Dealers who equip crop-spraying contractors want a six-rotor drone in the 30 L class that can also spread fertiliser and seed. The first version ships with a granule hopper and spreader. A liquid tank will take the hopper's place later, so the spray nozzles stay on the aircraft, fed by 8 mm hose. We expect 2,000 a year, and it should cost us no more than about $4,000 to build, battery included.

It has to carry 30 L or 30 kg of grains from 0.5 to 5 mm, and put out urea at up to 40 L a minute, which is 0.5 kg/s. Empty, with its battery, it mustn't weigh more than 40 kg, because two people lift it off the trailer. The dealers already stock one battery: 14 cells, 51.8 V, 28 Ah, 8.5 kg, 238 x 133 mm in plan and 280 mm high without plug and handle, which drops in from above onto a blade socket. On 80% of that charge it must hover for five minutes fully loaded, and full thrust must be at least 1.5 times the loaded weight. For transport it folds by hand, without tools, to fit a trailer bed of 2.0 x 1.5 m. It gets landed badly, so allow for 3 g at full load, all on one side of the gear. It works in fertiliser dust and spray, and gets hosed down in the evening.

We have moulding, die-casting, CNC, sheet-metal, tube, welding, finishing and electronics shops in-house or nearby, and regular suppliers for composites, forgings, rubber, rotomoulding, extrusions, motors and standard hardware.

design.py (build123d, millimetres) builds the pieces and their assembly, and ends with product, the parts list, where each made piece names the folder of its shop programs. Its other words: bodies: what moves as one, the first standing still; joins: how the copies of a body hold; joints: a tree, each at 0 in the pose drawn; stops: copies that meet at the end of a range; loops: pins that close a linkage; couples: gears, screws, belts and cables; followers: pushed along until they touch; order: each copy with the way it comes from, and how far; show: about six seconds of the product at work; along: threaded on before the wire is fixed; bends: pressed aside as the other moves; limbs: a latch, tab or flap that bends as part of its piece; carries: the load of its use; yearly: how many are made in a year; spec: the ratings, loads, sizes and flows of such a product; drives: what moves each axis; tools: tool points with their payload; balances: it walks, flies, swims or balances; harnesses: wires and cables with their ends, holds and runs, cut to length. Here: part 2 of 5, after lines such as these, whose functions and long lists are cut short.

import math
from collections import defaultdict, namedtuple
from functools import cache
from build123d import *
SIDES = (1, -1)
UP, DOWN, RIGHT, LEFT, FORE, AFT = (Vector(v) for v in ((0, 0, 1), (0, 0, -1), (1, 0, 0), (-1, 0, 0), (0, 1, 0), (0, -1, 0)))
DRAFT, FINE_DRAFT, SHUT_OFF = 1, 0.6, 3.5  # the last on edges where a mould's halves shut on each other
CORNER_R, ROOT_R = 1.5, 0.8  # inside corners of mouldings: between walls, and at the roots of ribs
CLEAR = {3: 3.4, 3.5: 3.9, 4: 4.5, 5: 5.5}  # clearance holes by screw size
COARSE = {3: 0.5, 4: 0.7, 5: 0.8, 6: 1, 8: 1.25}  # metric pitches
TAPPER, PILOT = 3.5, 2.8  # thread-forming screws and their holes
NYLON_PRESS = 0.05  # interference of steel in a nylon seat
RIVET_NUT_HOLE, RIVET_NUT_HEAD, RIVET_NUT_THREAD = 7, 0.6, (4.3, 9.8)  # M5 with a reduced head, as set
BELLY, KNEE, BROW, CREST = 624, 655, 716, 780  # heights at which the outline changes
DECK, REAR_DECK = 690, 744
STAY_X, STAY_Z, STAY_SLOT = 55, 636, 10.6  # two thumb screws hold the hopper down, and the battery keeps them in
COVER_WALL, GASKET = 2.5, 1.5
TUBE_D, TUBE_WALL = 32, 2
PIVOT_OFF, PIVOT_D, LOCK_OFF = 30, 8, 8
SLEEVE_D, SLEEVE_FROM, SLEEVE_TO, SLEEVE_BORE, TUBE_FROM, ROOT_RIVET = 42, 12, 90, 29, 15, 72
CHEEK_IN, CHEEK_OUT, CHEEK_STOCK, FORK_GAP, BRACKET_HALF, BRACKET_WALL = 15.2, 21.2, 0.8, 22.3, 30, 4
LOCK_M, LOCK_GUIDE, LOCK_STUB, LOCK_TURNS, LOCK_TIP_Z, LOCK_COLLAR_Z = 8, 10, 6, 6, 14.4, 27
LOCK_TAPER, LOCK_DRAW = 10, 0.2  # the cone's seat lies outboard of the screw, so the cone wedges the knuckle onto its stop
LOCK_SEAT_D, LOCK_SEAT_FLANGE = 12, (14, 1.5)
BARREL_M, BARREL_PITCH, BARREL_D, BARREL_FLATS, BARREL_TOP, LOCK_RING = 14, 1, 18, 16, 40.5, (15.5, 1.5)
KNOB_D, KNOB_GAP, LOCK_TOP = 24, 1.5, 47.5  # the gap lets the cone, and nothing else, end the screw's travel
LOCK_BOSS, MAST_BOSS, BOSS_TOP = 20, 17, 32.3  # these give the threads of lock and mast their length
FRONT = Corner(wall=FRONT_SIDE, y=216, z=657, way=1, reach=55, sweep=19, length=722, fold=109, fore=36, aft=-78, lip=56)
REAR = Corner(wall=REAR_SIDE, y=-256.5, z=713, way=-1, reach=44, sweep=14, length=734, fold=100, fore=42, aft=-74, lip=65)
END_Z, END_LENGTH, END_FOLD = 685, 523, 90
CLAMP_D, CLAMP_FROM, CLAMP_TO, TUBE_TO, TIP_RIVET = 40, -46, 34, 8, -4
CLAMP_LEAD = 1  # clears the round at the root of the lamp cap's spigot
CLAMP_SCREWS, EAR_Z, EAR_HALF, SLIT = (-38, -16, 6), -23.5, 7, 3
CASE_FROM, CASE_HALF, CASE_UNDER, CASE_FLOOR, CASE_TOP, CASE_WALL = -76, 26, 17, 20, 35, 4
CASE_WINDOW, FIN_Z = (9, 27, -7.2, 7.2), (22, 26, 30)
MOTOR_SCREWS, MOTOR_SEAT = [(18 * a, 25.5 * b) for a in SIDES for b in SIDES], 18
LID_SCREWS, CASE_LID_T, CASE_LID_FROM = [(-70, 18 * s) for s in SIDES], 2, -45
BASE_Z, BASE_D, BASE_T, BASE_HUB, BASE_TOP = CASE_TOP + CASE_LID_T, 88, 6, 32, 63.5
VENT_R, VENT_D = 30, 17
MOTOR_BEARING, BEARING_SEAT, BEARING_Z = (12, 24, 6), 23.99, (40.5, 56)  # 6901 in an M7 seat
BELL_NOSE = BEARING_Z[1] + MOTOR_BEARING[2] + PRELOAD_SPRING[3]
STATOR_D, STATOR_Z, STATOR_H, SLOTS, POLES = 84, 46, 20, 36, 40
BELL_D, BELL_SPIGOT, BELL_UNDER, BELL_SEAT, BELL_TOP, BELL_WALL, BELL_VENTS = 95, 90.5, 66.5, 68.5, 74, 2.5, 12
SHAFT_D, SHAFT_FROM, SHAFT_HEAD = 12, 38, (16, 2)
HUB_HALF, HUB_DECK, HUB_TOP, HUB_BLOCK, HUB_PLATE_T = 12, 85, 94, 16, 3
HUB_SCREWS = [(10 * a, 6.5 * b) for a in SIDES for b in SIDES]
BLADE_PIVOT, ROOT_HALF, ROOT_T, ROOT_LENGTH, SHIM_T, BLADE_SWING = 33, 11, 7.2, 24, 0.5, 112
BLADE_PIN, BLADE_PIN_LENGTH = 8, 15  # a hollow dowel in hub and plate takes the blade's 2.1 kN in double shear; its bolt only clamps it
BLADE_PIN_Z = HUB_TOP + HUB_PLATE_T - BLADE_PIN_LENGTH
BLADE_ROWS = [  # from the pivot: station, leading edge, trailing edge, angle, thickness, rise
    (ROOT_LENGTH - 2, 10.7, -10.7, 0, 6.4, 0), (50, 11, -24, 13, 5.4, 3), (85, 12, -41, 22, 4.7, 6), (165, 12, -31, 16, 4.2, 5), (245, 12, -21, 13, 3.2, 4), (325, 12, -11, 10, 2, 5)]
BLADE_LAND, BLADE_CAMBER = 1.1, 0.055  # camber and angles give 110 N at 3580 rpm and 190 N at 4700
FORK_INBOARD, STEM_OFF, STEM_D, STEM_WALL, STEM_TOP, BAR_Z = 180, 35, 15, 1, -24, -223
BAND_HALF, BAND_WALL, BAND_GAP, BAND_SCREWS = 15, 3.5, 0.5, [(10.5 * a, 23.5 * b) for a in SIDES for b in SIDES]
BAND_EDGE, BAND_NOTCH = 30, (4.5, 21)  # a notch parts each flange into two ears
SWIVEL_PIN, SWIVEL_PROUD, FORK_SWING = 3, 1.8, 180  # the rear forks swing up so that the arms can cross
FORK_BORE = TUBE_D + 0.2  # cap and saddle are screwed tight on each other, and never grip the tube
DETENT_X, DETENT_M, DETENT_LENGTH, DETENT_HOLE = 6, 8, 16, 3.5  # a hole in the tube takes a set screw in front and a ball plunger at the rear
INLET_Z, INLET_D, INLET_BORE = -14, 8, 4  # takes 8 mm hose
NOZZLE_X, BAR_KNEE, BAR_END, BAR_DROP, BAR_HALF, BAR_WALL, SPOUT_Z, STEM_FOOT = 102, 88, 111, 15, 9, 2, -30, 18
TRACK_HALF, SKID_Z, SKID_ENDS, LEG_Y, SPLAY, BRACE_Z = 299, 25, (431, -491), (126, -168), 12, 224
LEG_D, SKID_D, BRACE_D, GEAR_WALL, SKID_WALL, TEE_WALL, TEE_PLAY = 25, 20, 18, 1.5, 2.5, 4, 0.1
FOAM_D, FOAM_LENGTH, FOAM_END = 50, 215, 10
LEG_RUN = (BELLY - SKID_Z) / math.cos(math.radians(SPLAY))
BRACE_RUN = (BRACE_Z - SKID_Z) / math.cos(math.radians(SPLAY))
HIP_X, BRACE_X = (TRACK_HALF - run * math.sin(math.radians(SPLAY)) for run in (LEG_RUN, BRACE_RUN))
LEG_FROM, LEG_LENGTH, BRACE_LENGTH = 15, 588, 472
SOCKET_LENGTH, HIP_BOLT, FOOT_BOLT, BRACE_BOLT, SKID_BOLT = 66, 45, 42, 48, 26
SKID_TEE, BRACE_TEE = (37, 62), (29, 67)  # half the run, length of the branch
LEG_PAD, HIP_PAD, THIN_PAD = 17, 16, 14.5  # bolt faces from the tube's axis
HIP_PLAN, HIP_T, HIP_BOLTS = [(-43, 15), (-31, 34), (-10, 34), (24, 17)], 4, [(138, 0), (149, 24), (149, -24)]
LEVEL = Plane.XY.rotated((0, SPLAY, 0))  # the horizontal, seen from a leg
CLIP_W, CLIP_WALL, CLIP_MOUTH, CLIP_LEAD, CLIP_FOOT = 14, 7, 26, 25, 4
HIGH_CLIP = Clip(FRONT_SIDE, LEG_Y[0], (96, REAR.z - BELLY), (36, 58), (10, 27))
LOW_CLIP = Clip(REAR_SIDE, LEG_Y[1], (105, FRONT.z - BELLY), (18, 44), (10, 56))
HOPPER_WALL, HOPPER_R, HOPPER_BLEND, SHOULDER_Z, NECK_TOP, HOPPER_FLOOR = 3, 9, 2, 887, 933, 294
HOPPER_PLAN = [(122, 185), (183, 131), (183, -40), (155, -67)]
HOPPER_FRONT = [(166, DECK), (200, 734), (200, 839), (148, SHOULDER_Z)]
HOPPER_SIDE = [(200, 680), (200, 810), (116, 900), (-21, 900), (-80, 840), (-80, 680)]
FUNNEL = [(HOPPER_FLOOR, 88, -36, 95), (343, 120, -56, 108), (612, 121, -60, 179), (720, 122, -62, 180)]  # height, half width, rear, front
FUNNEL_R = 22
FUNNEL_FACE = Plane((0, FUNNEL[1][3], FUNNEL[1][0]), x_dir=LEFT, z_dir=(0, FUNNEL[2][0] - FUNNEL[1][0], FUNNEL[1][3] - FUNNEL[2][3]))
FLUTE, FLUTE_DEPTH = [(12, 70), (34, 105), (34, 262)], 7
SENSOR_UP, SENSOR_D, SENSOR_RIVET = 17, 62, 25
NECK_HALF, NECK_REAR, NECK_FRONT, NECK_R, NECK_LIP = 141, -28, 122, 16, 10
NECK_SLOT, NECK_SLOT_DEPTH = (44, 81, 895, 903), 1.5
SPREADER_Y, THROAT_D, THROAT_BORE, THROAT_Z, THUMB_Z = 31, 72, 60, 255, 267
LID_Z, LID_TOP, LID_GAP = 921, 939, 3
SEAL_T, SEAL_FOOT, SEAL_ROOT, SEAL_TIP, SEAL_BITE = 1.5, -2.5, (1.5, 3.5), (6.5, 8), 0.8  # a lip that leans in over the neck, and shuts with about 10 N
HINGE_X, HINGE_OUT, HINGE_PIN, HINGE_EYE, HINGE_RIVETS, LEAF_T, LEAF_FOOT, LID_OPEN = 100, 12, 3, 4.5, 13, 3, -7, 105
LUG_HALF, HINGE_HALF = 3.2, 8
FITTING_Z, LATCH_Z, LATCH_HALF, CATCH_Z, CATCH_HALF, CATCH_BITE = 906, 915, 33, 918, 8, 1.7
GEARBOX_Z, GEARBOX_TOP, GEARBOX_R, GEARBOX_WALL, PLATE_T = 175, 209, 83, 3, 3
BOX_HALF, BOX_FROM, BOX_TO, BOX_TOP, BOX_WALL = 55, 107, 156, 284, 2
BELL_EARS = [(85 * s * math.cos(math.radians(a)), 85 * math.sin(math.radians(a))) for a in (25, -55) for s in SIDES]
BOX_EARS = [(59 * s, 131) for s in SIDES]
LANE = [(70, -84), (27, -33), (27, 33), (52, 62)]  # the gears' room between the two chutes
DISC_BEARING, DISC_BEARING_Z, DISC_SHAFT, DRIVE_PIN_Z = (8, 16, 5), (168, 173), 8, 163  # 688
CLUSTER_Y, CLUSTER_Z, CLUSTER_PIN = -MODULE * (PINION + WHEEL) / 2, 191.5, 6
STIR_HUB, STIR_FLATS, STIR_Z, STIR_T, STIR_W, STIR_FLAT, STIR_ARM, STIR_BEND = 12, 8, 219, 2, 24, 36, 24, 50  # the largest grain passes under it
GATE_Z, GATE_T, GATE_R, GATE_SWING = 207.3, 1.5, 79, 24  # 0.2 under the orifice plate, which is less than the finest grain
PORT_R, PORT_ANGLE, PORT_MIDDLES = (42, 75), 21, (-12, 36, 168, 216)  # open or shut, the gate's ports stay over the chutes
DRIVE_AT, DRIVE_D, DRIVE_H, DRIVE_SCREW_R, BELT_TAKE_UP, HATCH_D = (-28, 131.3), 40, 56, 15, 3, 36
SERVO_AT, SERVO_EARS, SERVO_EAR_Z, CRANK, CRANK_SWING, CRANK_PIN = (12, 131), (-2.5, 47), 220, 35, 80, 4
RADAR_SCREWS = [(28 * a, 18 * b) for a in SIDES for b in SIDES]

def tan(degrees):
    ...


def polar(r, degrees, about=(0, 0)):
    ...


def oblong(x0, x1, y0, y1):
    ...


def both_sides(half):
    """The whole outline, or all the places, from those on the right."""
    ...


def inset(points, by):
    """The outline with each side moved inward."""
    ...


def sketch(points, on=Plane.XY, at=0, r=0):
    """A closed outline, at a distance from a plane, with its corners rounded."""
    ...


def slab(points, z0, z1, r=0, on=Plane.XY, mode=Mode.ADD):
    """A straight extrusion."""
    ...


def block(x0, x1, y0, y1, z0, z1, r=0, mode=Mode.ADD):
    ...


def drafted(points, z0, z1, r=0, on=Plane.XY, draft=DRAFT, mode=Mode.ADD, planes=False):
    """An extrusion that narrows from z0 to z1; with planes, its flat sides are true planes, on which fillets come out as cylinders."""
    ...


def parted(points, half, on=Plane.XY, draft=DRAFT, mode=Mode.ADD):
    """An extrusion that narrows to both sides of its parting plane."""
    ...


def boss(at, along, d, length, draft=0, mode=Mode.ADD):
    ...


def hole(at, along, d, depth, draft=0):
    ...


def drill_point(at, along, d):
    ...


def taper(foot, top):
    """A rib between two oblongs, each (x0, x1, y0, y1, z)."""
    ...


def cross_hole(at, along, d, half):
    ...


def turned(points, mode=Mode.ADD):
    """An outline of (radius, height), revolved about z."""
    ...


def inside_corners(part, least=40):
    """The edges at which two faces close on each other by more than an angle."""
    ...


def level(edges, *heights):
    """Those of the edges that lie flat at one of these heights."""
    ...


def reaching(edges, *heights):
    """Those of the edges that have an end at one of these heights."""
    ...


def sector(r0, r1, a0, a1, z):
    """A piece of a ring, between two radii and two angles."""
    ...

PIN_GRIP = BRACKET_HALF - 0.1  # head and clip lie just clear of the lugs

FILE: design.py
PIVOT_PIN = [(0, PIN_GRIP + 2), (6, PIN_GRIP + 2), (6.5, PIN_GRIP + 1.5), (6.5, PIN_GRIP), (3.98, PIN_GRIP), (3.98, -PIN_GRIP - 2.5), (3.48, -PIN_GRIP - 3), (0, -PIN_GRIP - 3)]
PIN_GROOVE = (7, 0.95)  # DIN 6799 7


def make_pivot_pin():
    with BuildPart() as pin:
        turned(PIVOT_PIN)
        turned(oblong(PIN_GROOVE[0] / 2, PIVOT_D, -PIN_GRIP - PIN_GROOVE[1], -PIN_GRIP), Mode.SUBTRACT)
    return pin.part


def lock_cone(z):
    """Radius of the lock screw's cone."""
    return LOCK_GUIDE / 2 - 0.02 - (FORK_GAP - z) * tan(LOCK_TAPER)


LOCK_STOP_Z, KNOB_Z, RELIEF_W = LOCK_COLLAR_Z + LOCK_TURNS * COARSE[LOCK_M], BARREL_TOP + KNOB_GAP, 2
LOCK_SCREW = [(0, LOCK_TOP), (LOCK_STUB / 2 - 0.5, LOCK_TOP), (LOCK_STUB / 2, LOCK_TOP - 0.5), (LOCK_STUB / 2, KNOB_Z), (LOCK_M / 2 - 0.5, KNOB_Z), (LOCK_M / 2, KNOB_Z - 0.5), (LOCK_M / 2, LOCK_COLLAR_Z),
              (lock_cone(FORK_GAP), LOCK_COLLAR_Z), *((lock_cone(z), z) for z in (FORK_GAP, LOCK_TIP_Z)), (0, LOCK_TIP_Z)]
LOCK_BARREL = [(BARREL_M / 2 - 0.7, FORK_GAP), (BARREL_M / 2, FORK_GAP + 0.7), (BARREL_M / 2, BOSS_TOP), (BARREL_D / 2, BOSS_TOP), (BARREL_D / 2, BARREL_TOP)]
LOCK_SEAT = [(LOCK_SEAT_D / 2 - 0.3, CHEEK_IN), (LOCK_SEAT_D / 2 + 0.02, CHEEK_IN + 0.6), *((r, CHEEK_OUT - LOCK_SEAT_FLANGE[1]) for r in (LOCK_SEAT_D / 2 + 0.02, LOCK_SEAT_FLANGE[0] / 2)),
             (LOCK_SEAT_FLANGE[0] / 2, CHEEK_OUT), *((lock_cone(z) + LOCK_DRAW, z) for z in (CHEEK_OUT, CHEEK_IN))]  # 0.04 tight in the knuckle
LOCK_RELIEF, BARREL_RELIEF = (6.4, LOCK_COLLAR_Z, LOCK_COLLAR_Z + RELIEF_W), (12.7, BOSS_TOP - RELIEF_W, BOSS_TOP)
LOCK_GROOVE = (15.8, BARREL_TOP - 3, BARREL_TOP - 1)  # squeezes the O-ring by 20%


def ring_groove(bottom, z0, z1):
    turned(oblong(bottom / 2, bottom, z0, z1), Mode.SUBTRACT)


def make_lock_screw():
    """Its cone wedges the knuckle onto the stop, and its collar hands the arm's 3 kN to the barrel. Undone, the collar stops at the barrel's thread."""
    with BuildPart() as screw:
        turned(LOCK_SCREW)
        ring_groove(*LOCK_RELIEF)
    return screw.part


def make_lock_barrel():
    """Stays in the bracket's lug. The lock screw enters it from the inner end, before the knob goes on, and so is captive."""
    with BuildPart() as barrel:
        turned([*LOCK_BARREL, (LOCK_M / 2, BARREL_TOP), (LOCK_M / 2, LOCK_STOP_Z), (LOCK_GUIDE / 2, LOCK_STOP_Z), (LOCK_GUIDE / 2, FORK_GAP)])
        ring_groove(*BARREL_RELIEF)
        ring_groove(*LOCK_GROOVE)
        for s in SIDES:
            block(s * BARREL_FLATS / 2, s * BARREL_D, -BARREL_D, BARREL_D, BOSS_TOP, LOCK_GROOVE[1] - 1, mode=Mode.SUBTRACT)
    return barrel.part


def make_lock_seat():
    with BuildPart() as cup:
        turned(LOCK_SEAT)
    return cup.part


def make_lock_knob():
    """Its skirt keeps dust off the thread and drags on the barrel's O-ring with about 0.5 N m, so that the screw can't shake loose."""
    mouth, roof, bore, rim, hub = BOSS_TOP + KNOB_GAP, KNOB_Z + 2.5, BARREL_D / 2 + 0.1, KNOB_D / 2, (LOCK_STUB - NYLON_PRESS) / 2
    with BuildPart() as knob:
        turned([(bore + 0.5, mouth), (rim - 0.8, mouth), (rim - 1, roof), (LOCK_STUB, roof), (LOCK_STUB - 0.2, LOCK_TOP), (hub, LOCK_TOP), (hub, KNOB_Z), (bore - 0.04, KNOB_Z), (bore + 0.04, mouth + 1)])
        with PolarLocations(0, 16):
            add(taper((rim - 1.5, rim, -0.9, 0.9, mouth), (rim - 1.5, rim - 0.2, -0.7, 0.7, roof)))
    return knob.part


def drilled_tube(d, wall, z0, z1, holes=()):
    """Holes are (height, side on which they open, diameter), each through one wall."""
    with BuildPart() as tube:
        turned(oblong(d / 2 - wall, d / 2, z0, z1))
        for z, side, hole_d in holes:
            hole((0, 0, z), side, hole_d, d)
    return tube.part


def both_walls(d, *holes):
    return [(z, way * s, d) for z, way in holes for s in SIDES]


def arm_tube(length, tip_rivets=FORE, more=()):
    return TUBE_D, TUBE_WALL, TUBE_FROM, length + TUBE_TO, [*both_walls(4.1, (ROOT_RIVET, FORE), (length + TIP_RIVET, tip_rivets)), *more]


def detent_holes(corner):
    """One for the right arm and one for the left, whose tube lies the other way up; at the rear both go right through, to hold the raised fork too."""
    places = [(corner.length - FORK_INBOARD - s * DETENT_X, RIGHT * s) for s in SIDES]
    return both_walls(DETENT_HOLE, *places) if corner is REAR else [(z, side, DETENT_HOLE) for z, side in places]


FRONT_TUBE, END_TUBE = arm_tube(FRONT.length, more=detent_holes(FRONT)), arm_tube(END_LENGTH, RIGHT)
REAR_TUBE = arm_tube(REAR.length, more=[(REAR.length - FORK_INBOARD, AFT, SWIVEL_PIN), *detent_holes(REAR)])


def make_front_tube():
    return drilled_tube(*FRONT_TUBE)


def make_rear_tube():
    return drilled_tube(*REAR_TUBE)


def make_end_tube():
    return drilled_tube(*END_TUBE)


def stowage_clip(clip):
    """A springy jaw on a strut, Shore 64 D: it holds the folded arm of the other corner against about 20 N at the motor."""
    (x, y), half, inner = clip.ring, CLIP_W / 2, TUBE_D / 2
    lean, outer = half * tan(FINE_DRAFT), inner + CLIP_WALL
    strut = [(1, clip.root[0]), (x - inner + 1, y - 12), (x - inner - 2, y + 4), (1, clip.root[1])]
    mouth = [(7, CLIP_MOUTH / 2), (10.5, CLIP_MOUTH / 2), polar(20, CLIP_LEAD, (10.5, CLIP_MOUTH / 2))]
    with BuildPart() as jaw:
        with Locations((x, y)):
            turned([(inner + lean, -half), (inner, 0), (inner + lean, half), (outer - lean, half), (outer, 0), (outer - lean, -half)])
            parted([(0, 0), *mouth, *((u, -v) for u, v in reversed(mouth))], half + 1, draft=-FINE_DRAFT, mode=Mode.SUBTRACT)
            for s in SIDES:
                parted([(u, s * v) for u, v in (polar(out, CLIP_LEAD + 90, polar(run, CLIP_LEAD, mouth[1])) for run, out in oblong(2, 11, -0.1, 3.6))], half, draft=FINE_DRAFT)
        parted(oblong(0, CLIP_FOOT, 3, DECK - BELLY - 1), half, draft=FINE_DRAFT)
        parted(strut, half, draft=FINE_DRAFT)
        for s in SIDES:
            drafted(inset(strut, 3), s * half, s * 1.5, 1.5, draft=2, mode=Mode.SUBTRACT)
        for z in clip.screws:
            hole((-1, z, 0), RIGHT, CLEAR[4], CLIP_FOOT + 2)
    return jaw.part


def make_high_clip():
    return stowage_clip(HIGH_CLIP)


def make_low_clip():
    return stowage_clip(LOW_CLIP)


# ---------------------------------------------------------------- propulsion
def case_room(grown=0.0):
    """The speed controller's room in the motor mount, and its window into the clamp."""
    with BuildPart() as room:
        drafted(inset(oblong(CASE_FROM, CLAMP_TO, -CASE_HALF, CASE_HALF), CASE_WALL - grown), CASE_TOP, CASE_FLOOR - grown, 3, draft=2)
        drafted(inset(oblong(*CASE_WINDOW), -grown), CASE_FLOOR + 1, 10, 2, draft=2)
    return room.part


def mount_casting():
    """A tube clamp under a finned case for the speed controller."""
    ear_low = EAR_Z - 5.5
    with BuildPart() as casting:
        boss((CLAMP_FROM - 1, 0, 0), RIGHT, CLAMP_D, CLAMP_TO - CLAMP_FROM + 2)
        parted(oblong(CLAMP_FROM, CLAMP_TO, -40, 40), 32, Plane.XZ, mode=Mode.INTERSECT)
        parted(oblong(CASE_FROM, CLAMP_TO, CASE_UNDER, CASE_TOP + 2), CASE_HALF, Plane.XZ)
        parted(oblong(CLAMP_FROM, CLAMP_SCREWS[-1] + 17, ear_low, -TUBE_D / 2), EAR_HALF, Plane.XZ)
        for s in SIDES:
            for z in FIN_Z:
                drafted(oblong(CASE_FROM + 4, CLAMP_TO - 4, z - 1.1, z + 1.1), s * CASE_HALF, s * (CASE_HALF - 1.8), on=Plane.XZ, draft=6, mode=Mode.SUBTRACT)
            boss((TIP_RIVET, s * SLEEVE_D / 2, 0), AFT * s, 10, 5, -5)
        for x, y in MOTOR_SCREWS:
            boss((x, y, CASE_UNDER), UP, 9, CASE_TOP - CASE_UNDER)
            block(x - 4.5, x + 4.5, y, y * 0.9, CASE_UNDER, CASE_TOP)
        for s in SIDES:
            slab([(s * 15, CASE_UNDER + 15 * tan(DRAFT)), (s * 35, CASE_UNDER + 35 * tan(DRAFT)), (s * 35, 15), (s * 15, 15)], -30, 30, on=Plane.YZ, mode=Mode.SUBTRACT)
        split(bisect_by=Plane.XY.offset(CASE_TOP), keep=Keep.BOTTOM)
        add(case_room(), mode=Mode.SUBTRACT)
        for x, y in LID_SCREWS:
            drafted(oblong(x - 4, x + 3.5, y - math.copysign(3.5, y), y + math.copysign(5, y)), CASE_TOP, CASE_FLOOR - 0.5, 2, draft=-2)
        drafted(oblong(CLAMP_FROM - 2, CLAMP_TO, 0.1 - SLIT / 2, SLIT / 2 - 0.1), ear_low, -CLAMP_D / 2 - 0.5, mode=Mode.SUBTRACT)  # the slit is cored as far as the clamp
        middle = (CLAMP_FROM + CLAMP_TO) / 2
        for way in (LEFT, RIGHT):
            hole((middle, 0, 0), way, TUBE_D - 1.4, CLAMP_TO - middle + 0.5, -FINE_DRAFT)
    return casting.part


def make_motor_mount():
    with BuildPart() as mount:
        add(mount_casting())
        hole((CLAMP_FROM - 1, 0, 0), RIGHT, TUBE_D + 0.04, CLAMP_TO - CLAMP_FROM + 2)
        hole((CLAMP_TO, 0, 0), LEFT, TUBE_D + 0.04 + 2 * CLAMP_LEAD, 2 * CLAMP_LEAD, 45)
        block(CLAMP_FROM - 1, CLAMP_TO + 1, -SLIT / 2, SLIT / 2, -40, 0, mode=Mode.SUBTRACT)
        for x in CLAMP_SCREWS:
            hole((x, 0, EAR_Z), FORE, CLEAR[4], EAR_HALF)
            hole((x, 0, EAR_Z), AFT, 4, EAR_HALF)
        cross_hole((TIP_RIVET, 0, 0), FORE, 4.1, 30)
        for x, y in MOTOR_SCREWS:
            hole((x, y, MOTOR_SEAT), UP, CLEAR[4], 20)
            hole((x, y, MOTOR_SEAT), DOWN, 10, 2)
        for x, y in LID_SCREWS:
            hole((x, y, CASE_TOP), DOWN, 3, 8)
            hole((x, y, CASE_TOP), DOWN, 2.5, 10)
    return mount.part


def case_lid_plan():
    half = [(CLAMP_TO, CASE_HALF), (29, CASE_HALF), (23, 32), (-23, 32), (-29, CASE_HALF), (CASE_LID_FROM, CASE_HALF)]
    return [*half, *((x, -y) for x, y in reversed(half))]


CASE_LID_HOLES = [*((p, CLEAR[4]) for p in MOTOR_SCREWS), ((-VENT_R, 0), VENT_D + 2)]
TERMINAL_COVER, TERMINAL_COVER_HOLES = oblong(CASE_FROM, CASE_LID_FROM - 0.2, -CASE_HALF, CASE_HALF), [(p, CLEAR[3]) for p in LID_SCREWS]


def case_lid(plan, holes):
    with BuildPart() as lid:
        slab(plan, 0, CASE_LID_T, 2)
        for at, d in holes:
            with Locations(at):
                Hole(d / 2)
    return lid.part


def make_controller_lid():
    return case_lid(case_lid_plan(), CASE_LID_HOLES)


def make_terminal_cover():
    """Lies clear of the motor, so that the phases are plugged and unplugged with the motor in place."""
    return case_lid(TERMINAL_COVER, TERMINAL_COVER_HOLES)


def base_casting():
    top = BASE_Z + BASE_T
    with BuildPart() as casting:
        turned([(11.6, BASE_Z), (BASE_D / 2, BASE_Z), (BASE_D / 2 - 0.3, top), (18.2, top), (18, STATOR_Z), (BASE_HUB / 2 + 0.7, STATOR_Z), (BASE_HUB / 2 + 0.4, BASE_TOP),
                (10.4, BASE_TOP), (10.5, BASE_TOP - 1.5), (11.2, BASE_TOP - 1.5)])
        with PolarLocations(VENT_R, 4):
            hole((0, 0, BASE_Z), UP, VENT_D, BASE_T, -3)
    return casting.part


def make_motor_base():
    with BuildPart() as base:
        add(base_casting())
        hub, seat = BASE_HUB / 2, BEARING_SEAT / 2
        turned([(hub, STATOR_Z), (hub + 2, STATOR_Z), (hub + 2, BASE_TOP), (hub - 0.5, BASE_TOP), (hub, BASE_TOP - 0.5)], Mode.SUBTRACT)
        turned([(0, BASE_Z), (seat + 0.5, BASE_Z), (seat, BASE_Z + 0.5), (seat, BASE_TOP - 1.5), (0, BASE_TOP - 1.5)], Mode.SUBTRACT)
        for x, y in MOTOR_SCREWS:
            hole((x, y, BASE_Z), UP, 4, BASE_T)
    return base.part


SPACER = (22, 23.8, BEARING_Z[1] - BEARING_Z[0] - MOTOR_BEARING[2])  # bore, outside, length
RETAINER = (*SPACER[:2], BEARING_Z[0] - BASE_Z)


def make_bearing_spacer():
    return ring(*SPACER)


def make_bearing_retainer():
    """Stands on the controller's lid, and keeps the bearings up when heat loosens their seat."""
    return ring(*RETAINER)


def bell_casting():
    roof, rim = BELL_TOP - BELL_WALL, BELL_D / 2
    with BuildPart() as casting:
        turned([(5.3, BELL_TOP), (rim - 1.2, BELL_TOP), (rim - 0.1, BELL_TOP - 1), (rim, roof), (rim - 0.1, BELL_SEAT), (BELL_SPIGOT / 2 + 0.5, BELL_SEAT), (BELL_SPIGOT / 2 + 0.4, BELL_UNDER),
                (43, BELL_UNDER), (42.6, roof), (17.4, roof), (17, BELL_UNDER), (8.2, BELL_UNDER), (8, BELL_NOSE), (5.6, BELL_NOSE)])
        with PolarLocations(rim - 3, BELL_VENTS):
            drafted(oblong(-6, 6, -7, 7), BELL_UNDER - 1, roof, draft=4, mode=Mode.SUBTRACT)
        with PolarLocations(0, BELL_VENTS // 2, start_angle=180 / BELL_VENTS):  # fan ribs
            drafted(oblong(16, 43.5, -1.1, 1.1), roof + 0.5, roof - 2.5, draft=4)
    return casting.part


def make_motor_bell():
    with BuildPart() as bell:
        add(bell_casting())
        turned(oblong(BELL_SPIGOT / 2 - 0.02, BELL_D, BELL_UNDER, BELL_SEAT), Mode.SUBTRACT)
        hole((0, 0, BELL_TOP), DOWN, SHAFT_D, 12)
        for x, y in HUB_SCREWS:
            hole((x, y, BELL_TOP), DOWN, 4, 10)
    return bell.part


SHAFT_TOP = BELL_TOP + SHAFT_HEAD[1]
MOTOR_SHAFT = [(0, SHAFT_FROM), (SHAFT_D / 2 - 0.4, SHAFT_FROM), (SHAFT_D / 2, SHAFT_FROM + 0.4), (SHAFT_D / 2, BASE_TOP - 1), (SHAFT_D / 2 + 0.02, BASE_TOP), (SHAFT_D / 2 + 0.02, BELL_TOP),
               (SHAFT_HEAD[0] / 2 - 0.02, BELL_TOP), (SHAFT_HEAD[0] / 2 - 0.02, SHAFT_TOP), (0, SHAFT_TOP)]  # 0.04 tight in the bell
CIRCLIP_GROOVE = (11.5, 1.1)  # DIN 471 12 x 1


def make_motor_shaft():
    with BuildPart() as shaft:
        turned(MOTOR_SHAFT)
        turned(oblong(CIRCLIP_GROOVE[0] / 2, SHAFT_D, BEARING_Z[0] - CIRCLIP_GROOVE[1], BEARING_Z[0]), Mode.SUBTRACT)
    return shaft.part


def make_propeller_hub():
    with BuildPart() as hub:
        with BuildSketch(Plane.XY.offset(BELL_TOP)):
            SlotCenterToCenter(2 * BLADE_PIVOT, 2 * HUB_HALF)
        extrude(amount=HUB_DECK - BELL_TOP)
        block(-HUB_BLOCK, HUB_BLOCK, -HUB_HALF, HUB_HALF, HUB_DECK, HUB_TOP)
        hole((0, 0, BELL_TOP), UP, SHAFT_HEAD[0], SHAFT_HEAD[1] + 0.5)
        for x, y in HUB_SCREWS:
            hole((x, y, BELL_TOP), UP, CLEAR[4], 30)
        for s in SIDES:
            hole((s * BLADE_PIVOT, 0, BELL_TOP), UP, 5, 30)
            hole((s * BLADE_PIVOT, 0, BLADE_PIN_Z), UP, BLADE_PIN, 30)
    return hub.part


HUB_PLATE_HOLES = [*((p, CLEAR[4]) for p in HUB_SCREWS), *(((s * BLADE_PIVOT, 0), BLADE_PIN + 0.05) for s in SIDES)]


def make_hub_plate():
    with BuildPart() as plate:
        with BuildSketch():
            RectangleRounded(2 * (BLADE_PIVOT + HUB_HALF), 2 * HUB_HALF, HUB_HALF - 1)
            for at, d in HUB_PLATE_HOLES:
                with Locations(at):
                    Circle(d / 2, mode=Mode.SUBTRACT)
        extrude(amount=HUB_PLATE_T)
    return plate.part


def chord_point(row, hand, share, side=0):
    """A point of a blade section: share of the chord behind the leading edge, on the camber line or the upper (1) or lower (-1) face."""
    station, lead, trail, angle, thick, rise = row
    y = lead + (trail - lead) * share
    camber = 4 * BLADE_CAMBER * (lead - trail) * share * (1 - share) if angle else 0
    swell = math.sin(math.pi * share ** (0.65 if angle else 1)) if 0 < share < 1 else 0
    return Vector(station, hand * y, rise + y * tan(angle) + camber + side * (BLADE_LAND + (thick - BLADE_LAND) * swell) / 2)


def blade(hand):
    """hand 1 turns anticlockwise from above. Blades are weighed and paired within 0.1 g."""
    sections = []
    for row in BLADE_ROWS:
        shares = (0, 0.12, 0.35, 0.65, 1)
        upper, lower = (Edge.make_spline([chord_point(row, hand, t, side) for t in shares], parameters=list(shares)) for side in SIDES)
        sections.append(Face(Wire([upper, Edge.make_line(upper @ 1, lower @ 1), lower, Edge.make_line(lower @ 0, upper @ 0)])))
    with BuildPart() as wing:
        loft(sections, ruled=True)
        lean = ROOT_T / 2 * tan(DRAFT)
        turned([(0, -ROOT_T / 2), (ROOT_HALF + 0.5 - lean, -ROOT_T / 2), (ROOT_HALF + 0.5, 0), (ROOT_HALF + 0.5 - lean, ROOT_T / 2), (0, ROOT_T / 2)])
        parted(oblong(0, ROOT_LENGTH, -ROOT_HALF, ROOT_HALF), ROOT_T / 2)
        for s in SIDES:  # the root is cored from both faces
            with BuildPart(mode=Mode.SUBTRACT):
                boss((0, 0, s * 2), UP * s, 2 * ROOT_HALF - 5, 2)
                block(0, ROOT_LENGTH - 1.5, 2.5 - ROOT_HALF, ROOT_HALF - 2.5, s * 2, s * 4)
                hole((0, 0, 0), UP * s, BLADE_PIN + 5, 5)
                block(0, ROOT_LENGTH, -1.2, 1.2, 0, s * 5, mode=Mode.SUBTRACT)
        cross_hole((0, 0, 0), UP, BLADE_PIN + 0.2, ROOT_T)
    return wing.part


def make_ccw_blade():
    return blade(1)


def make_cw_blade():
    return blade(-1)


def make_lamp_cap():
    """Its spigot is bonded into the motor mount's bore."""
    spigot = TUBE_D / 2 - 0.03
    with BuildPart() as cap:
        turned([(spigot - 2, -6), (spigot - 0.07, -6), (spigot, 0), (20, 0), (20, 2), (spigot, 2), (spigot - 0.5, 15), (11, 24), (0, 24), (0, 22), (9.8, 22), (spigot - 2.5, 14.5)])
        fillet(cap.edges().filter_by(GeomType.CIRCLE).group_by(Axis.Z)[-1], 4)
        fillet(level(inside_corners(cap.part), 22), 2)
        fillet(inside_corners(cap.part), ROOT_R)
        with PolarLocations(0, 12):
            foot, knee, top = ((14.5, r, -t, t, z) for r, t, z in ((19.8, 1, 1.5), (19.4, 0.8, 10), (15.8, 0.6, 14.8)))
            add([taper(foot, knee), taper(knee, top)])
    return cap.part


# ---------------------------------------------------------------- spray forks
def half_band(way, d, half, plan, seat):
    """Half a clamp round a tube along x, above (1) or below (-1) its axis, with its flange from the height seat."""
    with BuildPart() as band:
        boss((-half, 0, 0), RIGHT, d + 2 * BAND_WALL, 2 * half)
        if way * seat < 0:
            drafted(oblong(-half, half, -d / 2 - BAND_WALL, d / 2 + BAND_WALL), 0, seat, draft=-2)
        block(-half, half, *plan, seat, seat + way * BAND_WALL)
        drafted(oblong(-half, half, *plan), seat, seat + way * 2 * d, 4, mode=Mode.INTERSECT)
        cross_hole((0, 0, 0), RIGHT, d, half + 1)
        if way * seat < 0:
            drafted(oblong(-half - 1, half + 1, -d / 2, d / 2), 0, seat - way, draft=-SHUT_OFF, mode=Mode.SUBTRACT)
    return band.part


def swivel_groove():
    """Takes the pin of a rear tube, and ends its half turn."""
    with BuildPart() as groove:
        for s in SIDES:
            boss((0, 0, 0), RIGHT * s, TUBE_D + 2 * SWIVEL_PROUD + 0.4, SWIVEL_PIN / 2 + 0.1)
        split(bisect_by=Plane.XY.offset(-SWIVEL_PIN / 2))
        block(-SWIVEL_PIN / 2 - 0.1, SWIVEL_PIN / 2 + 0.1, -TUBE_D / 2 - SWIVEL_PROUD - 0.2, TUBE_D / 2 + SWIVEL_PROUD + 0.2, -SWIVEL_PIN / 2, 0)
    return groove.part


def ear_notch(s):
    half, root = BAND_NOTCH
    drafted(oblong(-half, half, s * root, s * (BAND_EDGE + 5)), 0, BAND_WALL, 2, draft=-DRAFT, mode=Mode.SUBTRACT)
    drafted(oblong(-half, half, s * root, s * (BAND_EDGE + 5)), 0, -BAND_WALL, 2, draft=-DRAFT, mode=Mode.SUBTRACT)


def make_fork_cap():
    with BuildPart() as cap:
        add(half_band(1, FORK_BORE, BAND_HALF, (-BAND_EDGE, BAND_EDGE), 0))
        add(swivel_groove(), mode=Mode.SUBTRACT)
        for s in SIDES:
            ear_notch(s)
        with Locations(*BAND_SCREWS):
            Hole(CLEAR[TAPPER] / 2)
    return cap.part

DETENT_FOOT = (DETENT_X, 0, -TUBE_D / 2 - DETENT_LENGTH + 3)


def saddle_moulding():
    """Carries the stem, and the hose spigot that feeds it."""
    under = -BAND_WALL
    with BuildPart() as saddle:
        boss(DETENT_FOOT, UP, DETENT_M + 5, DETENT_LENGTH, -DRAFT)
        cross_hole((0, 0, 0), RIGHT, FORK_BORE + BAND_WALL, BAND_HALF)
        add(half_band(-1, FORK_BORE, BAND_HALF, (-BAND_EDGE, STEM_OFF + 14), 0))
        add(swivel_groove(), mode=Mode.SUBTRACT)
        ear_notch(-1)
        hole(DETENT_FOOT, UP, DETENT_M - 1.4, DETENT_LENGTH, FINE_DRAFT)
        for x, y in BAND_SCREWS:
            boss((x, y, under), DOWN, 7, 7, DRAFT)
        boss((0, STEM_OFF, under), DOWN, STEM_D + 6, under - STEM_TOP + 16, FINE_DRAFT)
        boss((0, STEM_OFF, INLET_Z), FORE, INLET_D + 0.6, 24, DRAFT)
        hole((0, STEM_OFF, STEM_TOP), DOWN, STEM_D + 0.05, 17, -FINE_DRAFT)
        hole((0, STEM_OFF, STEM_TOP), UP, STEM_D - 2 * STEM_WALL, under - STEM_TOP, DRAFT)
        hole((0, STEM_OFF, INLET_Z), FORE, INLET_BORE, 25, -FINE_DRAFT)
        for x, y in BAND_SCREWS:
            hole((x, y, 0), DOWN, PILOT - 0.2, 11, -FINE_DRAFT)
    return saddle.part


def make_fork_saddle():
    with BuildPart() as saddle:
        add(saddle_moulding())
        hole(DETENT_FOOT, UP, DETENT_M, DETENT_LENGTH)
    return saddle.part


STEM = (STEM_D, STEM_WALL, BAR_Z + STEM_FOOT, STEM_TOP)


def make_fork_stem():
    return drilled_tube(*STEM)


def bar_line(z):
    """The cranked line of the fork's bar, z above its middle."""
    far = BAR_END + 50
    return both_sides([(BAR_KNEE, z), (far, z - BAR_DROP * (far - BAR_KNEE) / (BAR_END - BAR_KNEE))][::-1])


def bar_layer(z0, z1, by, draft=2):
    """The bar between two heights, by inside its outline."""
    with BuildPart() as layer:
        slab([*bar_line(z0), *reversed(bar_line(z1))], -20, 20, on=Plane.XZ)
        drafted(inset(oblong(-BAR_END - 1, BAR_END + 1, -BAR_HALF - 1, BAR_HALF + 1), by), SPOUT_Z, 10, 6 - by, draft=draft, mode=Mode.INTERSECT)
    return layer.part


def make_fork_bar():
    """The upper half: a channel from the stem's socket to both ends."""
    with BuildPart() as bar:
        add(bar_layer(-BAR_WALL, 2 * BAR_WALL, 0))
        turned([(0, 2), (7.5, 2), (7.5, -BAR_WALL), (STEM_D / 2 + 3, -BAR_WALL), (STEM_D / 2 + 2.5, 38), (0, 38)])
        add(bar_layer(-2 * BAR_WALL, BAR_WALL, BAR_WALL), mode=Mode.SUBTRACT)
        hole((0, 0, STEM_FOOT), UP, STEM_D + 0.05, 21, -FINE_DRAFT)
        hole((0, 0, STEM_FOOT), DOWN, STEM_D - 2 * STEM_WALL, STEM_FOOT, DRAFT)
    return bar.part


def fork_sole_moulding():
    with BuildPart() as sole:
        for s in SIDES:
            boss((s * NOZZLE_X, 0, SPOUT_Z), UP, 15, -SPOUT_Z, -DRAFT)
        slab([*bar_line(-BAR_WALL - 1), *reversed(bar_line(30))], -20, 20, on=Plane.XZ, mode=Mode.SUBTRACT)
        add(bar_layer(-2 * BAR_WALL, -BAR_WALL, 0))
        add(bar_layer(-BAR_WALL - 1, 0.8 - BAR_WALL, BAR_WALL + 0.1))  # the tongue that locates it for welding
        for s in SIDES:
            hole((s * NOZZLE_X, 0, SPOUT_Z), UP, 8.8, -SPOUT_Z, FINE_DRAFT)
    return sole.part


def make_fork_sole():
    """The lower half of the bar, with an M10 x 1 spout for each nozzle."""
    with BuildPart() as sole:
        add(fork_sole_moulding())
        for s in SIDES:
            hole((s * NOZZLE_X, 0, SPOUT_Z), UP, 10, 9)
            hole((s * NOZZLE_X, 0, SPOUT_Z), UP, 9, -SPOUT_Z)
    return sole.part


# ---------------------------------------------------------------- landing gear; a leg's own z runs up it
LEG = (LEG_D, GEAR_WALL, LEG_FROM, LEG_FROM + LEG_LENGTH, both_walls(4.2, (FOOT_BOLT, RIGHT), (BRACE_RUN, FORE), (LEG_RUN - HIP_BOLT, FORE)))
BRACE = (BRACE_D, GEAR_WALL, -BRACE_LENGTH / 2, BRACE_LENGTH / 2, both_walls(4.2, *((s * (BRACE_X - BRACE_BOLT), FORE) for s in SIDES)))
SKID_BOLTS = [(y + s * SKID_BOLT, FORE) for y, s in zip(LEG_Y, SIDES)]
SKID = (SKID_D, SKID_WALL, SKID_ENDS[1] + FOAM_END, SKID_ENDS[0] - FOAM_END, both_walls(4.2, *SKID_BOLTS))


def make_leg():
    return drilled_tube(*LEG)


def make_brace():
    return drilled_tube(*BRACE)


def make_skid():
    return drilled_tube(*SKID)


def make_skid_sleeve():
    with BuildPart() as sleeve:
        boss((0, 0, 0), UP, FOAM_D, FOAM_LENGTH)
        fillet(sleeve.edges().filter_by(GeomType.CIRCLE), 4)
        hole((0, 0, 0), UP, SKID_D - 0.4, FOAM_LENGTH - FOAM_END)
    return sleeve.part


# Tube seats as (mouth, way in, tube, depth). Cross bolts as (middle, way, distance to their faces).
HIP_SEATS = [(DOWN * SOCKET_LENGTH, UP, LEG_D, SOCKET_LENGTH - LEG_RUN + LEG_FROM + LEG_LENGTH)]
HIP_CROSS_BOLT = (DOWN * HIP_BOLT, FORE, HIP_PAD)
SKID_TEE_SEATS = [*((FORE * s * SKID_TEE[0], AFT * s, SKID_D, SKID_TEE[0]) for s in SIDES), (UP * SKID_TEE[1], DOWN, LEG_D, SKID_TEE[1] - LEG_FROM)]
SKID_TEE_BOLTS = [(UP * FOOT_BOLT, RIGHT, LEG_PAD), (FORE * SKID_BOLT, RIGHT, THIN_PAD)]
BRACE_TEE_SEATS = [*((UP * s * BRACE_TEE[0], DOWN * s, LEG_D, BRACE_TEE[0]) for s in SIDES), (LEVEL.x_dir * -BRACE_TEE[1], LEVEL.x_dir, BRACE_D, BRACE_TEE[1])]
BRACE_TEE_BOLTS = [(Vector(), FORE, LEG_PAD), (LEVEL.x_dir * -BRACE_BOLT, FORE, THIN_PAD)]


def bolt_pads(bolts):
    for at, way, face in bolts:
        for s in SIDES:
            boss(at + way * s * face, way * -s, 10, 3.5, -8)


def skid_tee_moulding():
    neck = LEG_FROM - 2  # here the branch necks down to the run
    with BuildPart() as tee:
        for mouth, way, d, _ in SKID_TEE_SEATS:
            boss(mouth, way, d + 2 * TEE_WALL, mouth.length - neck * (d == LEG_D))
        boss(UP * neck, DOWN, LEG_D + 2 * TEE_WALL, neck, 16)
        bolt_pads(SKID_TEE_BOLTS)
        for mouth, way, d, depth in SKID_TEE_SEATS:
            hole(mouth, way, d - 0.1, depth, FINE_DRAFT)
        hole(UP * LEG_FROM, DOWN, LEG_D - 2, LEG_FROM - 7, 8)
    return tee.part


def bored(moulding, seats, bolts):
    """Reams the cored seats of a fitting, and drills its cross bolts."""
    with BuildPart() as fitting:
        add(moulding)
        for mouth, way, d, depth in seats:
            hole(mouth, way, d + TEE_PLAY, depth)
        drill_point(mouth + way * depth, way, d - 0.2)
        for at, way, face in bolts:
            cross_hole(at, way, 4.2, face + 1)
    return fitting.part


def make_skid_tee():
    return bored(skid_tee_moulding(), SKID_TEE_SEATS, SKID_TEE_BOLTS)


def brace_shell(side):
    """Half the tee between a leg and a brace; its two cross bolts draw the halves onto the tubes."""
    with BuildPart() as shell:
        for mouth, way, d, _ in BRACE_TEE_SEATS:
            boss(mouth, way, d + 2 * TEE_WALL, mouth.length)
        bolt_pads(BRACE_TEE_BOLTS)
        for mouth, way, d, depth in BRACE_TEE_SEATS:
            hole(mouth, way, d, depth)
            split(bisect_by=Plane(mouth, z_dir=way + AFT * side * tan(DRAFT)))
        for at, way, face in BRACE_TEE_BOLTS:
            cross_hole(at, way, CLEAR[4], face + 1)
        split(bisect_by=Plane((0, side * BAND_GAP, 0), z_dir=FORE * side))
    return shell.part


def make_left_brace_shell():
    return brace_shell(-1)


def make_right_brace_shell():
    return brace_shell(1)


def socket_moulding():
    with BuildPart() as socket:
        boss(DOWN * SOCKET_LENGTH, UP, LEG_D + 6, SOCKET_LENGTH + 6, -FINE_DRAFT)
        face = HIP_PAD + (HIP_BOLT + 6) * tan(FINE_DRAFT)
        drafted(oblong(-5.5, 5.5, -face, face), 6, -HIP_BOLT - 8, draft=FINE_DRAFT)
        with PolarLocations(0, 2, start_angle=153, angular_range=108):
            add(taper((14, 38, -1.7, 1.7, 8), (14, 16.5, -1.1, 1.1, -34)))
        split(bisect_by=LEVEL.offset(-1), keep=Keep.BOTTOM)
        drafted([*HIP_PLAN, *((x, -y) for x, y in reversed(HIP_PLAN))], 0, -HIP_T, 5, LEVEL, SPLAY + 2)
        mouth, way, d, depth = HIP_SEATS[0]
        hole(mouth, way, d - 0.1, depth + 20, 0.8)
    return socket.part


def make_leg_socket():
    with BuildPart() as socket:
        add(bored(socket_moulding(), HIP_SEATS, [HIP_CROSS_BOLT]))
        for x, y in HIP_BOLTS:
            hole(LEVEL.from_local_coords((x - HIP_X, y)), -LEVEL.z_dir, CLEAR[5], HIP_T + 1)
    return socket.part


def make_radar_saddle():
    with BuildPart() as saddle:
        add(half_band(1, BRACE_D, 38, (-24, 24), BAND_GAP - BRACE_D / 2))
        fillet(inside_corners(saddle.part), CORNER_R)
        with Locations(*RADAR_SCREWS):
            Hole(CLEAR[3] / 2)
    return saddle.part


# ---------------------------------------------------------------- hopper
def neck_plan(by=0.0):
    return inset(oblong(-NECK_HALF, NECK_HALF, NECK_REAR, NECK_FRONT), by)


def throat_r(z):
    """The throat is a slim cone, and beds without play between the ribs of the spreader's hood."""
    return THROAT_D / 2 + (z - THUMB_Z - 4) * tan(FINE_DRAFT)


def hopper_body(wall=0.0):
    """The shut hopper as it leaves the mould, or the room a wall inside it."""
    with BuildPart() as body:
        slab(inset(both_sides(HOPPER_PLAN), wall), BELLY, 950)
        slab(inset(both_sides(HOPPER_FRONT), wall), -250, 250, on=Plane.XZ, mode=Mode.INTERSECT)
        slab(inset(HOPPER_SIDE, wall), -250, 250, on=Plane.YZ, mode=Mode.INTERSECT)
        fillet(body.edges(), HOPPER_R - wall)
        slab(neck_plan(wall), SHOULDER_Z - 20, NECK_TOP - wall, NECK_R - wall)
        fillet(body.edges(Select.NEW), HOPPER_BLEND + wall)
        loft([sketch(inset(oblong(-half, half, y0, y1), wall * (0.65 if z == HOPPER_FLOOR else 1)), at=z + wall * (z == HOPPER_FLOOR), r=FUNNEL_R - wall)
              for z, half, y0, y1 in FUNNEL], ruled=True)
        fillet(body.edges(Select.NEW), HOPPER_BLEND + wall)
        fillet(body.edges().group_by(Axis.Z)[0], 2 * HOPPER_WALL - wall)
        drafted(inset(both_sides(FLUTE), -2 - wall * 0.4), 2 - wall, -FLUTE_DEPTH - wall, 10, FUNNEL_FACE, 45, Mode.SUBTRACT)
        for s in SIDES:
            slot = oblong(s * NECK_SLOT[0], s * NECK_SLOT[1], *NECK_SLOT[2:])
            drafted(inset(slot, -1 - wall * 0.4), wall - NECK_FRONT - 1, 1.1 * wall - NECK_FRONT + NECK_SLOT_DEPTH, 2 + wall * 0.4, Plane.XZ, 45, Mode.SUBTRACT)
        boss((0, SPREADER_Y, THROAT_Z + wall), UP, 2 * (throat_r(THROAT_Z) - wall), 50, -FINE_DRAFT)
        fillet(body.edges(Select.NEW), HOPPER_BLEND + wall)
        levels = body.edges().group_by(Axis.Z)
        fillet(levels[0] + levels[-1], HOPPER_WALL + 1 - wall)
    return body.part


def neck_rivets():
    """Mouth and outward way of the rivet holes for both hinges and the keeper."""
    return [((x + s * HINGE_RIVETS, y, FITTING_Z), out) for x, y, out in ((HINGE_X, NECK_REAR, AFT), (-HINGE_X, NECK_REAR, AFT), (0, NECK_FRONT, FORE)) for s in SIDES]


def sensor_rivets():
    return [(FUNNEL_FACE.from_local_coords((s * SENSOR_RIVET, SENSOR_UP)), FUNNEL_FACE.z_dir) for s in SIDES]


def throat_nuts():
    return [(Vector(s * THROAT_D / 2, SPREADER_Y, THUMB_Z), RIGHT * s) for s in SIDES]


def stay_nuts():
    (z0, _, y0, _), (z1, _, y1, _) = FUNNEL[-2:]
    return [(Vector(s * STAY_X, y0 + (y1 - y0) * (STAY_Z + RIVET_NUT_HOLE / 2 - z0) / (z1 - z0), STAY_Z), AFT) for s in SIDES]


def make_hopper():
    with BuildPart() as hopper:
        add(hopper_body())
        add(hopper_body(HOPPER_WALL), mode=Mode.SUBTRACT)
        slab(neck_plan(NECK_LIP), NECK_TOP - 5, NECK_TOP, 8, mode=Mode.SUBTRACT)
        cross_hole((0, SPREADER_Y, THROAT_Z), UP, THROAT_BORE, HOPPER_WALL + 1)
        for at, out in throat_nuts() + stay_nuts():
            cross_hole(at, out, RIVET_NUT_HOLE, 5)
        for at, out in neck_rivets() + sensor_rivets():
            cross_hole(at, out, 4.1, 5)
    return hopper.part


SEAL_Z = LID_TOP - COVER_WALL - SEAL_T


def seal_cone(root, tip):
    """The room inside one face of the seal's lip."""
    return Solid.make_loft([sketch(neck_plan(by), at=z, r=NECK_R - by).outer_wire() for by, z in ((root, SEAL_Z), (tip, NECK_TOP - SEAL_BITE))], ruled=True)


def make_lid_seal():
    """The lip is drawn free, as far into the neck as the neck bends it."""
    with BuildPart() as seal:
        add(seal_cone(SEAL_ROOT[0], SEAL_TIP[0]))
        add(seal_cone(SEAL_ROOT[1], SEAL_TIP[1]), mode=Mode.SUBTRACT)
        slab(neck_plan(SEAL_FOOT), SEAL_Z, SEAL_Z + SEAL_T, NECK_R - SEAL_FOOT)
        fillet(seal.edges().group_by(Axis.Z)[-1], 1)  # lies in the lid's rounded corner
        slab(neck_plan(SEAL_ROOT[1]), SEAL_Z, SEAL_Z + SEAL_T, NECK_R - SEAL_ROOT[1], mode=Mode.SUBTRACT)
    return seal.part


HEEL = polar(11, 360 - math.degrees(math.acos((HINGE_OUT - LEAF_T) / 11)) - LID_OPEN)  # meets the hinge's leaf when the lid is open
LID_LUG = [(7.5, 12), (7.5, 0), (HINGE_EYE, 0), polar(HINGE_EYE, -40), polar(HINGE_EYE, -75), HEEL, polar(HINGE_EYE + 0.5, 140)]
LATCH_FOOT = NECK_FRONT + LID_GAP + (LID_Z - LATCH_Z) * tan(DRAFT)


def latch_cuts():
    """The window that takes the keeper, and the two slits that free the latch."""
    return [oblong(-CATCH_HALF - 1, CATCH_HALF + 1, CATCH_Z, CATCH_Z + 6), *(oblong(s * LATCH_HALF, s * (LATCH_HALF + 2), LID_Z, LID_TOP - 4) for s in SIDES)]


def lid_moulding():
    skirt = NECK_FRONT + LID_GAP
    with BuildPart() as lid:
        drafted(neck_plan(-LID_GAP - COVER_WALL), LID_Z, LID_TOP, NECK_R + LID_GAP + COVER_WALL)
        fillet(lid.edges().group_by(Axis.Z)[-1], 3)
        drafted(neck_plan(-LID_GAP), LID_Z, LID_TOP - COVER_WALL, NECK_R + LID_GAP, mode=Mode.SUBTRACT)
        fillet(inside_corners(lid.part), COVER_WALL / 2)
        for x in (-80, 0, 80):
            drafted(oblong(x - 0.8, x + 0.8, NECK_REAR + 14, NECK_FRONT - 14), LID_TOP - 2, LID_TOP - 9)
        fillet(inside_corners(lid.part), COVER_WALL / 4)
        slab([(skirt, LID_Z), (LATCH_FOOT, LATCH_Z), (skirt + 1.2, LATCH_Z), (skirt + 1.2, LID_Z)], -LATCH_HALF, LATCH_HALF, on=Plane.YZ)
        drafted(oblong(-LATCH_HALF, LATCH_HALF, LATCH_FOOT, skirt + 14), LATCH_Z, LATCH_Z - 3, draft=30)  # finger ledge and lead-in
        block(-LATCH_HALF, LATCH_HALF, skirt + 1.2, skirt + 4, LID_Z, LID_TOP - 4, mode=Mode.SUBTRACT)  # the latch is thinned so that it springs
        for cut in latch_cuts():
            slab(cut, -skirt + 1, -skirt - 4, on=Plane.XZ, mode=Mode.SUBTRACT)
        fillet(inside_corners(lid.part).sort_by(SortBy.LENGTH)[-2:], COVER_WALL / 4)  # the latch's root and foot
        for s in SIDES:
            parted_lug = Plane((s * HINGE_X, NECK_REAR - HINGE_OUT, LID_Z), x_dir=FORE, z_dir=RIGHT)
            with BuildPart():
                slab(LID_LUG, -LUG_HALF - 1, LUG_HALF + 1, on=parted_lug)
                drafted(oblong(s * HINGE_X - LUG_HALF, s * HINGE_X + LUG_HALF, -80, 0), LID_Z - 9, LID_TOP, draft=FINE_DRAFT, mode=Mode.INTERSECT)
    return lid.part


def make_hopper_lid():
    with BuildPart() as lid:
        add(lid_moulding())
        cross_hole((0, NECK_REAR - HINGE_OUT, LID_Z), RIGHT, HINGE_PIN + 0.2, NECK_HALF)
    return lid.part


def leaf(top, t):
    """The riveted plate of a hinge or keeper: z points away from the neck, y up from the rivets."""
    slab(oblong(-19, 19, LEAF_FOOT, top), 0, t, 3)
    with Locations(*both_sides([(HINGE_RIVETS, 0)])):
        Hole(4.1 / 2)


LEAF_TOP = LID_Z - FITTING_Z - 3.5
HINGE_EAR = [(-5, 2), (LEAF_TOP, 2), (LEAF_TOP + 0.2, 6), *(polar(HINGE_EYE, a, (LID_Z - FITTING_Z, HINGE_OUT)) for a in (-45, 0, 45, 90, 135))]


def hinge_moulding():
    with BuildPart() as hinge:
        for s in SIDES:
            with BuildPart():
                slab(HINGE_EAR, s * LUG_HALF, s * (HINGE_HALF + 1), on=Plane.YZ)
                drafted(oblong(s * (LUG_HALF + 0.4), s * HINGE_HALF, LEAF_FOOT, 22), 0, 20, draft=FINE_DRAFT, mode=Mode.INTERSECT)
        leaf(LEAF_TOP, LEAF_T)
    return hinge.part


def make_lid_hinge():
    with BuildPart() as hinge:
        add(hinge_moulding())
        cross_hole((0, LID_Z - FITTING_Z, HINGE_OUT), RIGHT, HINGE_PIN - 0.05, 10)
    return hinge.part


def make_lid_keeper():
    catch = CATCH_Z - FITTING_Z
    with BuildPart() as keeper:
        leaf(5, LEAF_T)
        block(-CATCH_HALF, CATCH_HALF, 4, catch + 6, 0, LID_GAP - 0.6)
        slab([(catch, 2), (catch, LID_GAP + CATCH_BITE), (catch + 1, LID_GAP + CATCH_BITE), (catch + 6, 2)], -CATCH_HALF, CATCH_HALF, on=Plane.YZ)
    return keeper.part


# ---------------------------------------------------------------- spreader
GATE_LINE, BELT_LINE = (math.degrees(math.atan2(y, x)) for x, y in (SERVO_AT, DRIVE_AT))
CRANK_ANGLE = GATE_LINE + 180 + CRANK_SWING / 2  # gate shut
CRANK_AT = polar(CRANK, CRANK_ANGLE, SERVO_AT)
LEVER_ANGLE = math.degrees(math.atan2(CRANK_AT[1], CRANK_AT[0]))
DRIVE_SCREWS = [polar(DRIVE_SCREW_R, BELT_LINE + 45 + 90 * k) for k in range(4)]  # a driver passes the belt on its way to each


def grain_ports(turn, t):
    for middle in PORT_MIDDLES:
        port = sector(*PORT_R, middle + turn - PORT_ANGLE / 2, middle + turn + PORT_ANGLE / 2, 0)
        extrude(port.fillet_2d(2, port.vertices()), t, dir=UP, mode=Mode.SUBTRACT)


def gearbox_moulding():
    """A shut lane for belt and gears, with an open chute on each side of it."""
    height, floor, inner = GEARBOX_TOP - GEARBOX_Z, GEARBOX_Z + GEARBOX_WALL, 2 * (GEARBOX_R - GEARBOX_WALL)
    with BuildPart() as box:
        boss((0, 0, GEARBOX_TOP), DOWN, 2 * GEARBOX_R, height, DRAFT)
        drafted(oblong(-BOX_HALF, BOX_HALF, 0, BOX_TO), GEARBOX_TOP, GEARBOX_Z, 6)
        for x, y in BELL_EARS:
            boss((x, y, GEARBOX_TOP), DOWN, 8.5, height, FINE_DRAFT)
        fillet(inside_corners(box.part), ROOT_R)
        x, y = BOX_EARS[0]
        drafted(oblong(-x - 3.8, x + 3.8, y - 3.8, y + 3.8), GEARBOX_TOP, GEARBOX_TOP - 11, 3)
        with BuildPart(mode=Mode.SUBTRACT):
            boss((0, 0, GEARBOX_TOP), DOWN, inner, height, DRAFT)
            block(-BOX_HALF, BOX_HALF, 0, BOX_TO, GEARBOX_Z, GEARBOX_TOP)
            drafted(both_sides([*LANE, (BOX_HALF - GEARBOX_WALL, BOX_TO - GEARBOX_WALL)]), GEARBOX_TOP, floor, 3, mode=Mode.INTERSECT)
        fillet(reaching(inside_corners(box.part), floor), CORNER_R)
        for s in SIDES:
            with BuildPart(mode=Mode.SUBTRACT) as chute:
                boss((0, 0, GEARBOX_TOP), DOWN, inner, height, DRAFT)
                drafted([(s * 29, -32), (s * 29, 32), (s * 90, 103), (s * 90, -104)], GEARBOX_TOP, GEARBOX_Z, mode=Mode.INTERSECT)
                upright = (chute.edges() - level(chute.edges(), GEARBOX_Z, GEARBOX_TOP)).sort_by(Axis.Y)
                fillet([upright[0], upright[-1]], CORNER_R)
        hole((0, 0, GEARBOX_TOP), DOWN, inner, GEARBOX_TOP - GATE_Z + 0.1, DRAFT)
        boss((0, 0, GEARBOX_Z), DOWN, 23, GEARBOX_Z - DISC_BEARING_Z[0] + 1.5, DRAFT)
        boss((0, CLUSTER_Y, floor), UP, 11, CLUSTER_Z - 0.2 - floor, DRAFT)
        fillet(level(inside_corners(box.part), GEARBOX_Z, floor), CORNER_R)
        hole((0, 0, floor), DOWN, DISC_BEARING[1] - 0.2, floor - DISC_BEARING_Z[0], FINE_DRAFT)
        hole((0, 0, floor), DOWN, 13, 15)
        hole((*DRIVE_AT, floor + CORNER_R), DOWN, HATCH_D, GEARBOX_WALL + CORNER_R, DRAFT)  # the belt is hooked on and set through this hatch, which the guard covers
        hole((0, CLUSTER_Y, floor), UP, CLUSTER_PIN - 0.8, 15, -FINE_DRAFT)
        for x, y in BELL_EARS + BOX_EARS:
            hole((x, y, GEARBOX_TOP), DOWN, PILOT, 9 if (x, y) in BOX_EARS else 15, FINE_DRAFT)
        for x, y in BELL_EARS:
            hole((x, y, GEARBOX_Z), UP, PILOT, 15, FINE_DRAFT)
    return box.part


def make_spreader_gearbox():
    with BuildPart() as box:
        add(gearbox_moulding())
        hole((0, 0, DISC_BEARING_Z[0]), UP, DISC_BEARING[1] - NYLON_PRESS, 10)
        drill_point((0, 0, DISC_BEARING_Z[0]), DOWN, DISC_BEARING[1] - 0.3)
        pin_foot = (0, CLUSTER_Y, GEARBOX_Z + GEARBOX_WALL)
        hole(pin_foot, UP, CLUSTER_PIN - NYLON_PRESS, 15)
        drill_point(pin_foot, DOWN, CLUSTER_PIN - 0.2)
    return box.part


def make_orifice_plate():
    """The floor of the grain chamber and lid of the gearbox; it carries the motor and the servo."""
    with BuildPart() as plate:
        with BuildSketch():
            Circle(GEARBOX_R)
            with Locations((0, BOX_TO / 2)):
                RectangleRounded(2 * BOX_HALF, BOX_TO, 6)
            with Locations(*BELL_EARS, *BOX_EARS):
                Circle(6)
            for at, d in ((DRIVE_AT, STIR_HUB + 2), *((Vector(DRIVE_AT) + at, CLEAR[3]) for at in DRIVE_SCREWS)):
                with Locations(at):  # the motor slides to set the belt
                    SlotCenterToCenter(BELT_TAKE_UP, d, rotation=BELT_LINE, mode=Mode.SUBTRACT)
        extrude(amount=PLATE_T)
        grain_ports(0, PLATE_T)
        with Locations(*BELL_EARS, *BOX_EARS):
            Hole(CLEAR[TAPPER] / 2)
        with Locations((0, 0), SERVO_AT):
            Hole((STIR_HUB + 2) / 2)
        with Locations(*((x, SERVO_AT[1]) for x in SERVO_EARS)):
            Hole(3 / 2)
    return plate.part


def make_gate():
    """Drawn shut. The servo's crank pin runs in the slot of its lever."""
    near, far = math.hypot(*SERVO_AT) - CRANK, math.hypot(*CRANK_AT)
    with BuildPart() as gate:
        with BuildSketch():
            Circle(GATE_R)
            with PolarLocations(far / 2, 1, start_angle=LEVER_ANGLE):
                SlotCenterToCenter(far, 14)
            with PolarLocations((near + far) / 2, 1, start_angle=LEVER_ANGLE):
                SlotCenterToCenter(far - near + 2, CRANK_PIN + 0.3, mode=Mode.SUBTRACT)
            Circle((STIR_HUB + 2.3) / 2, mode=Mode.SUBTRACT)
        extrude(amount=GATE_T)
        grain_ports(-GATE_SWING, GATE_T)
    return gate.part
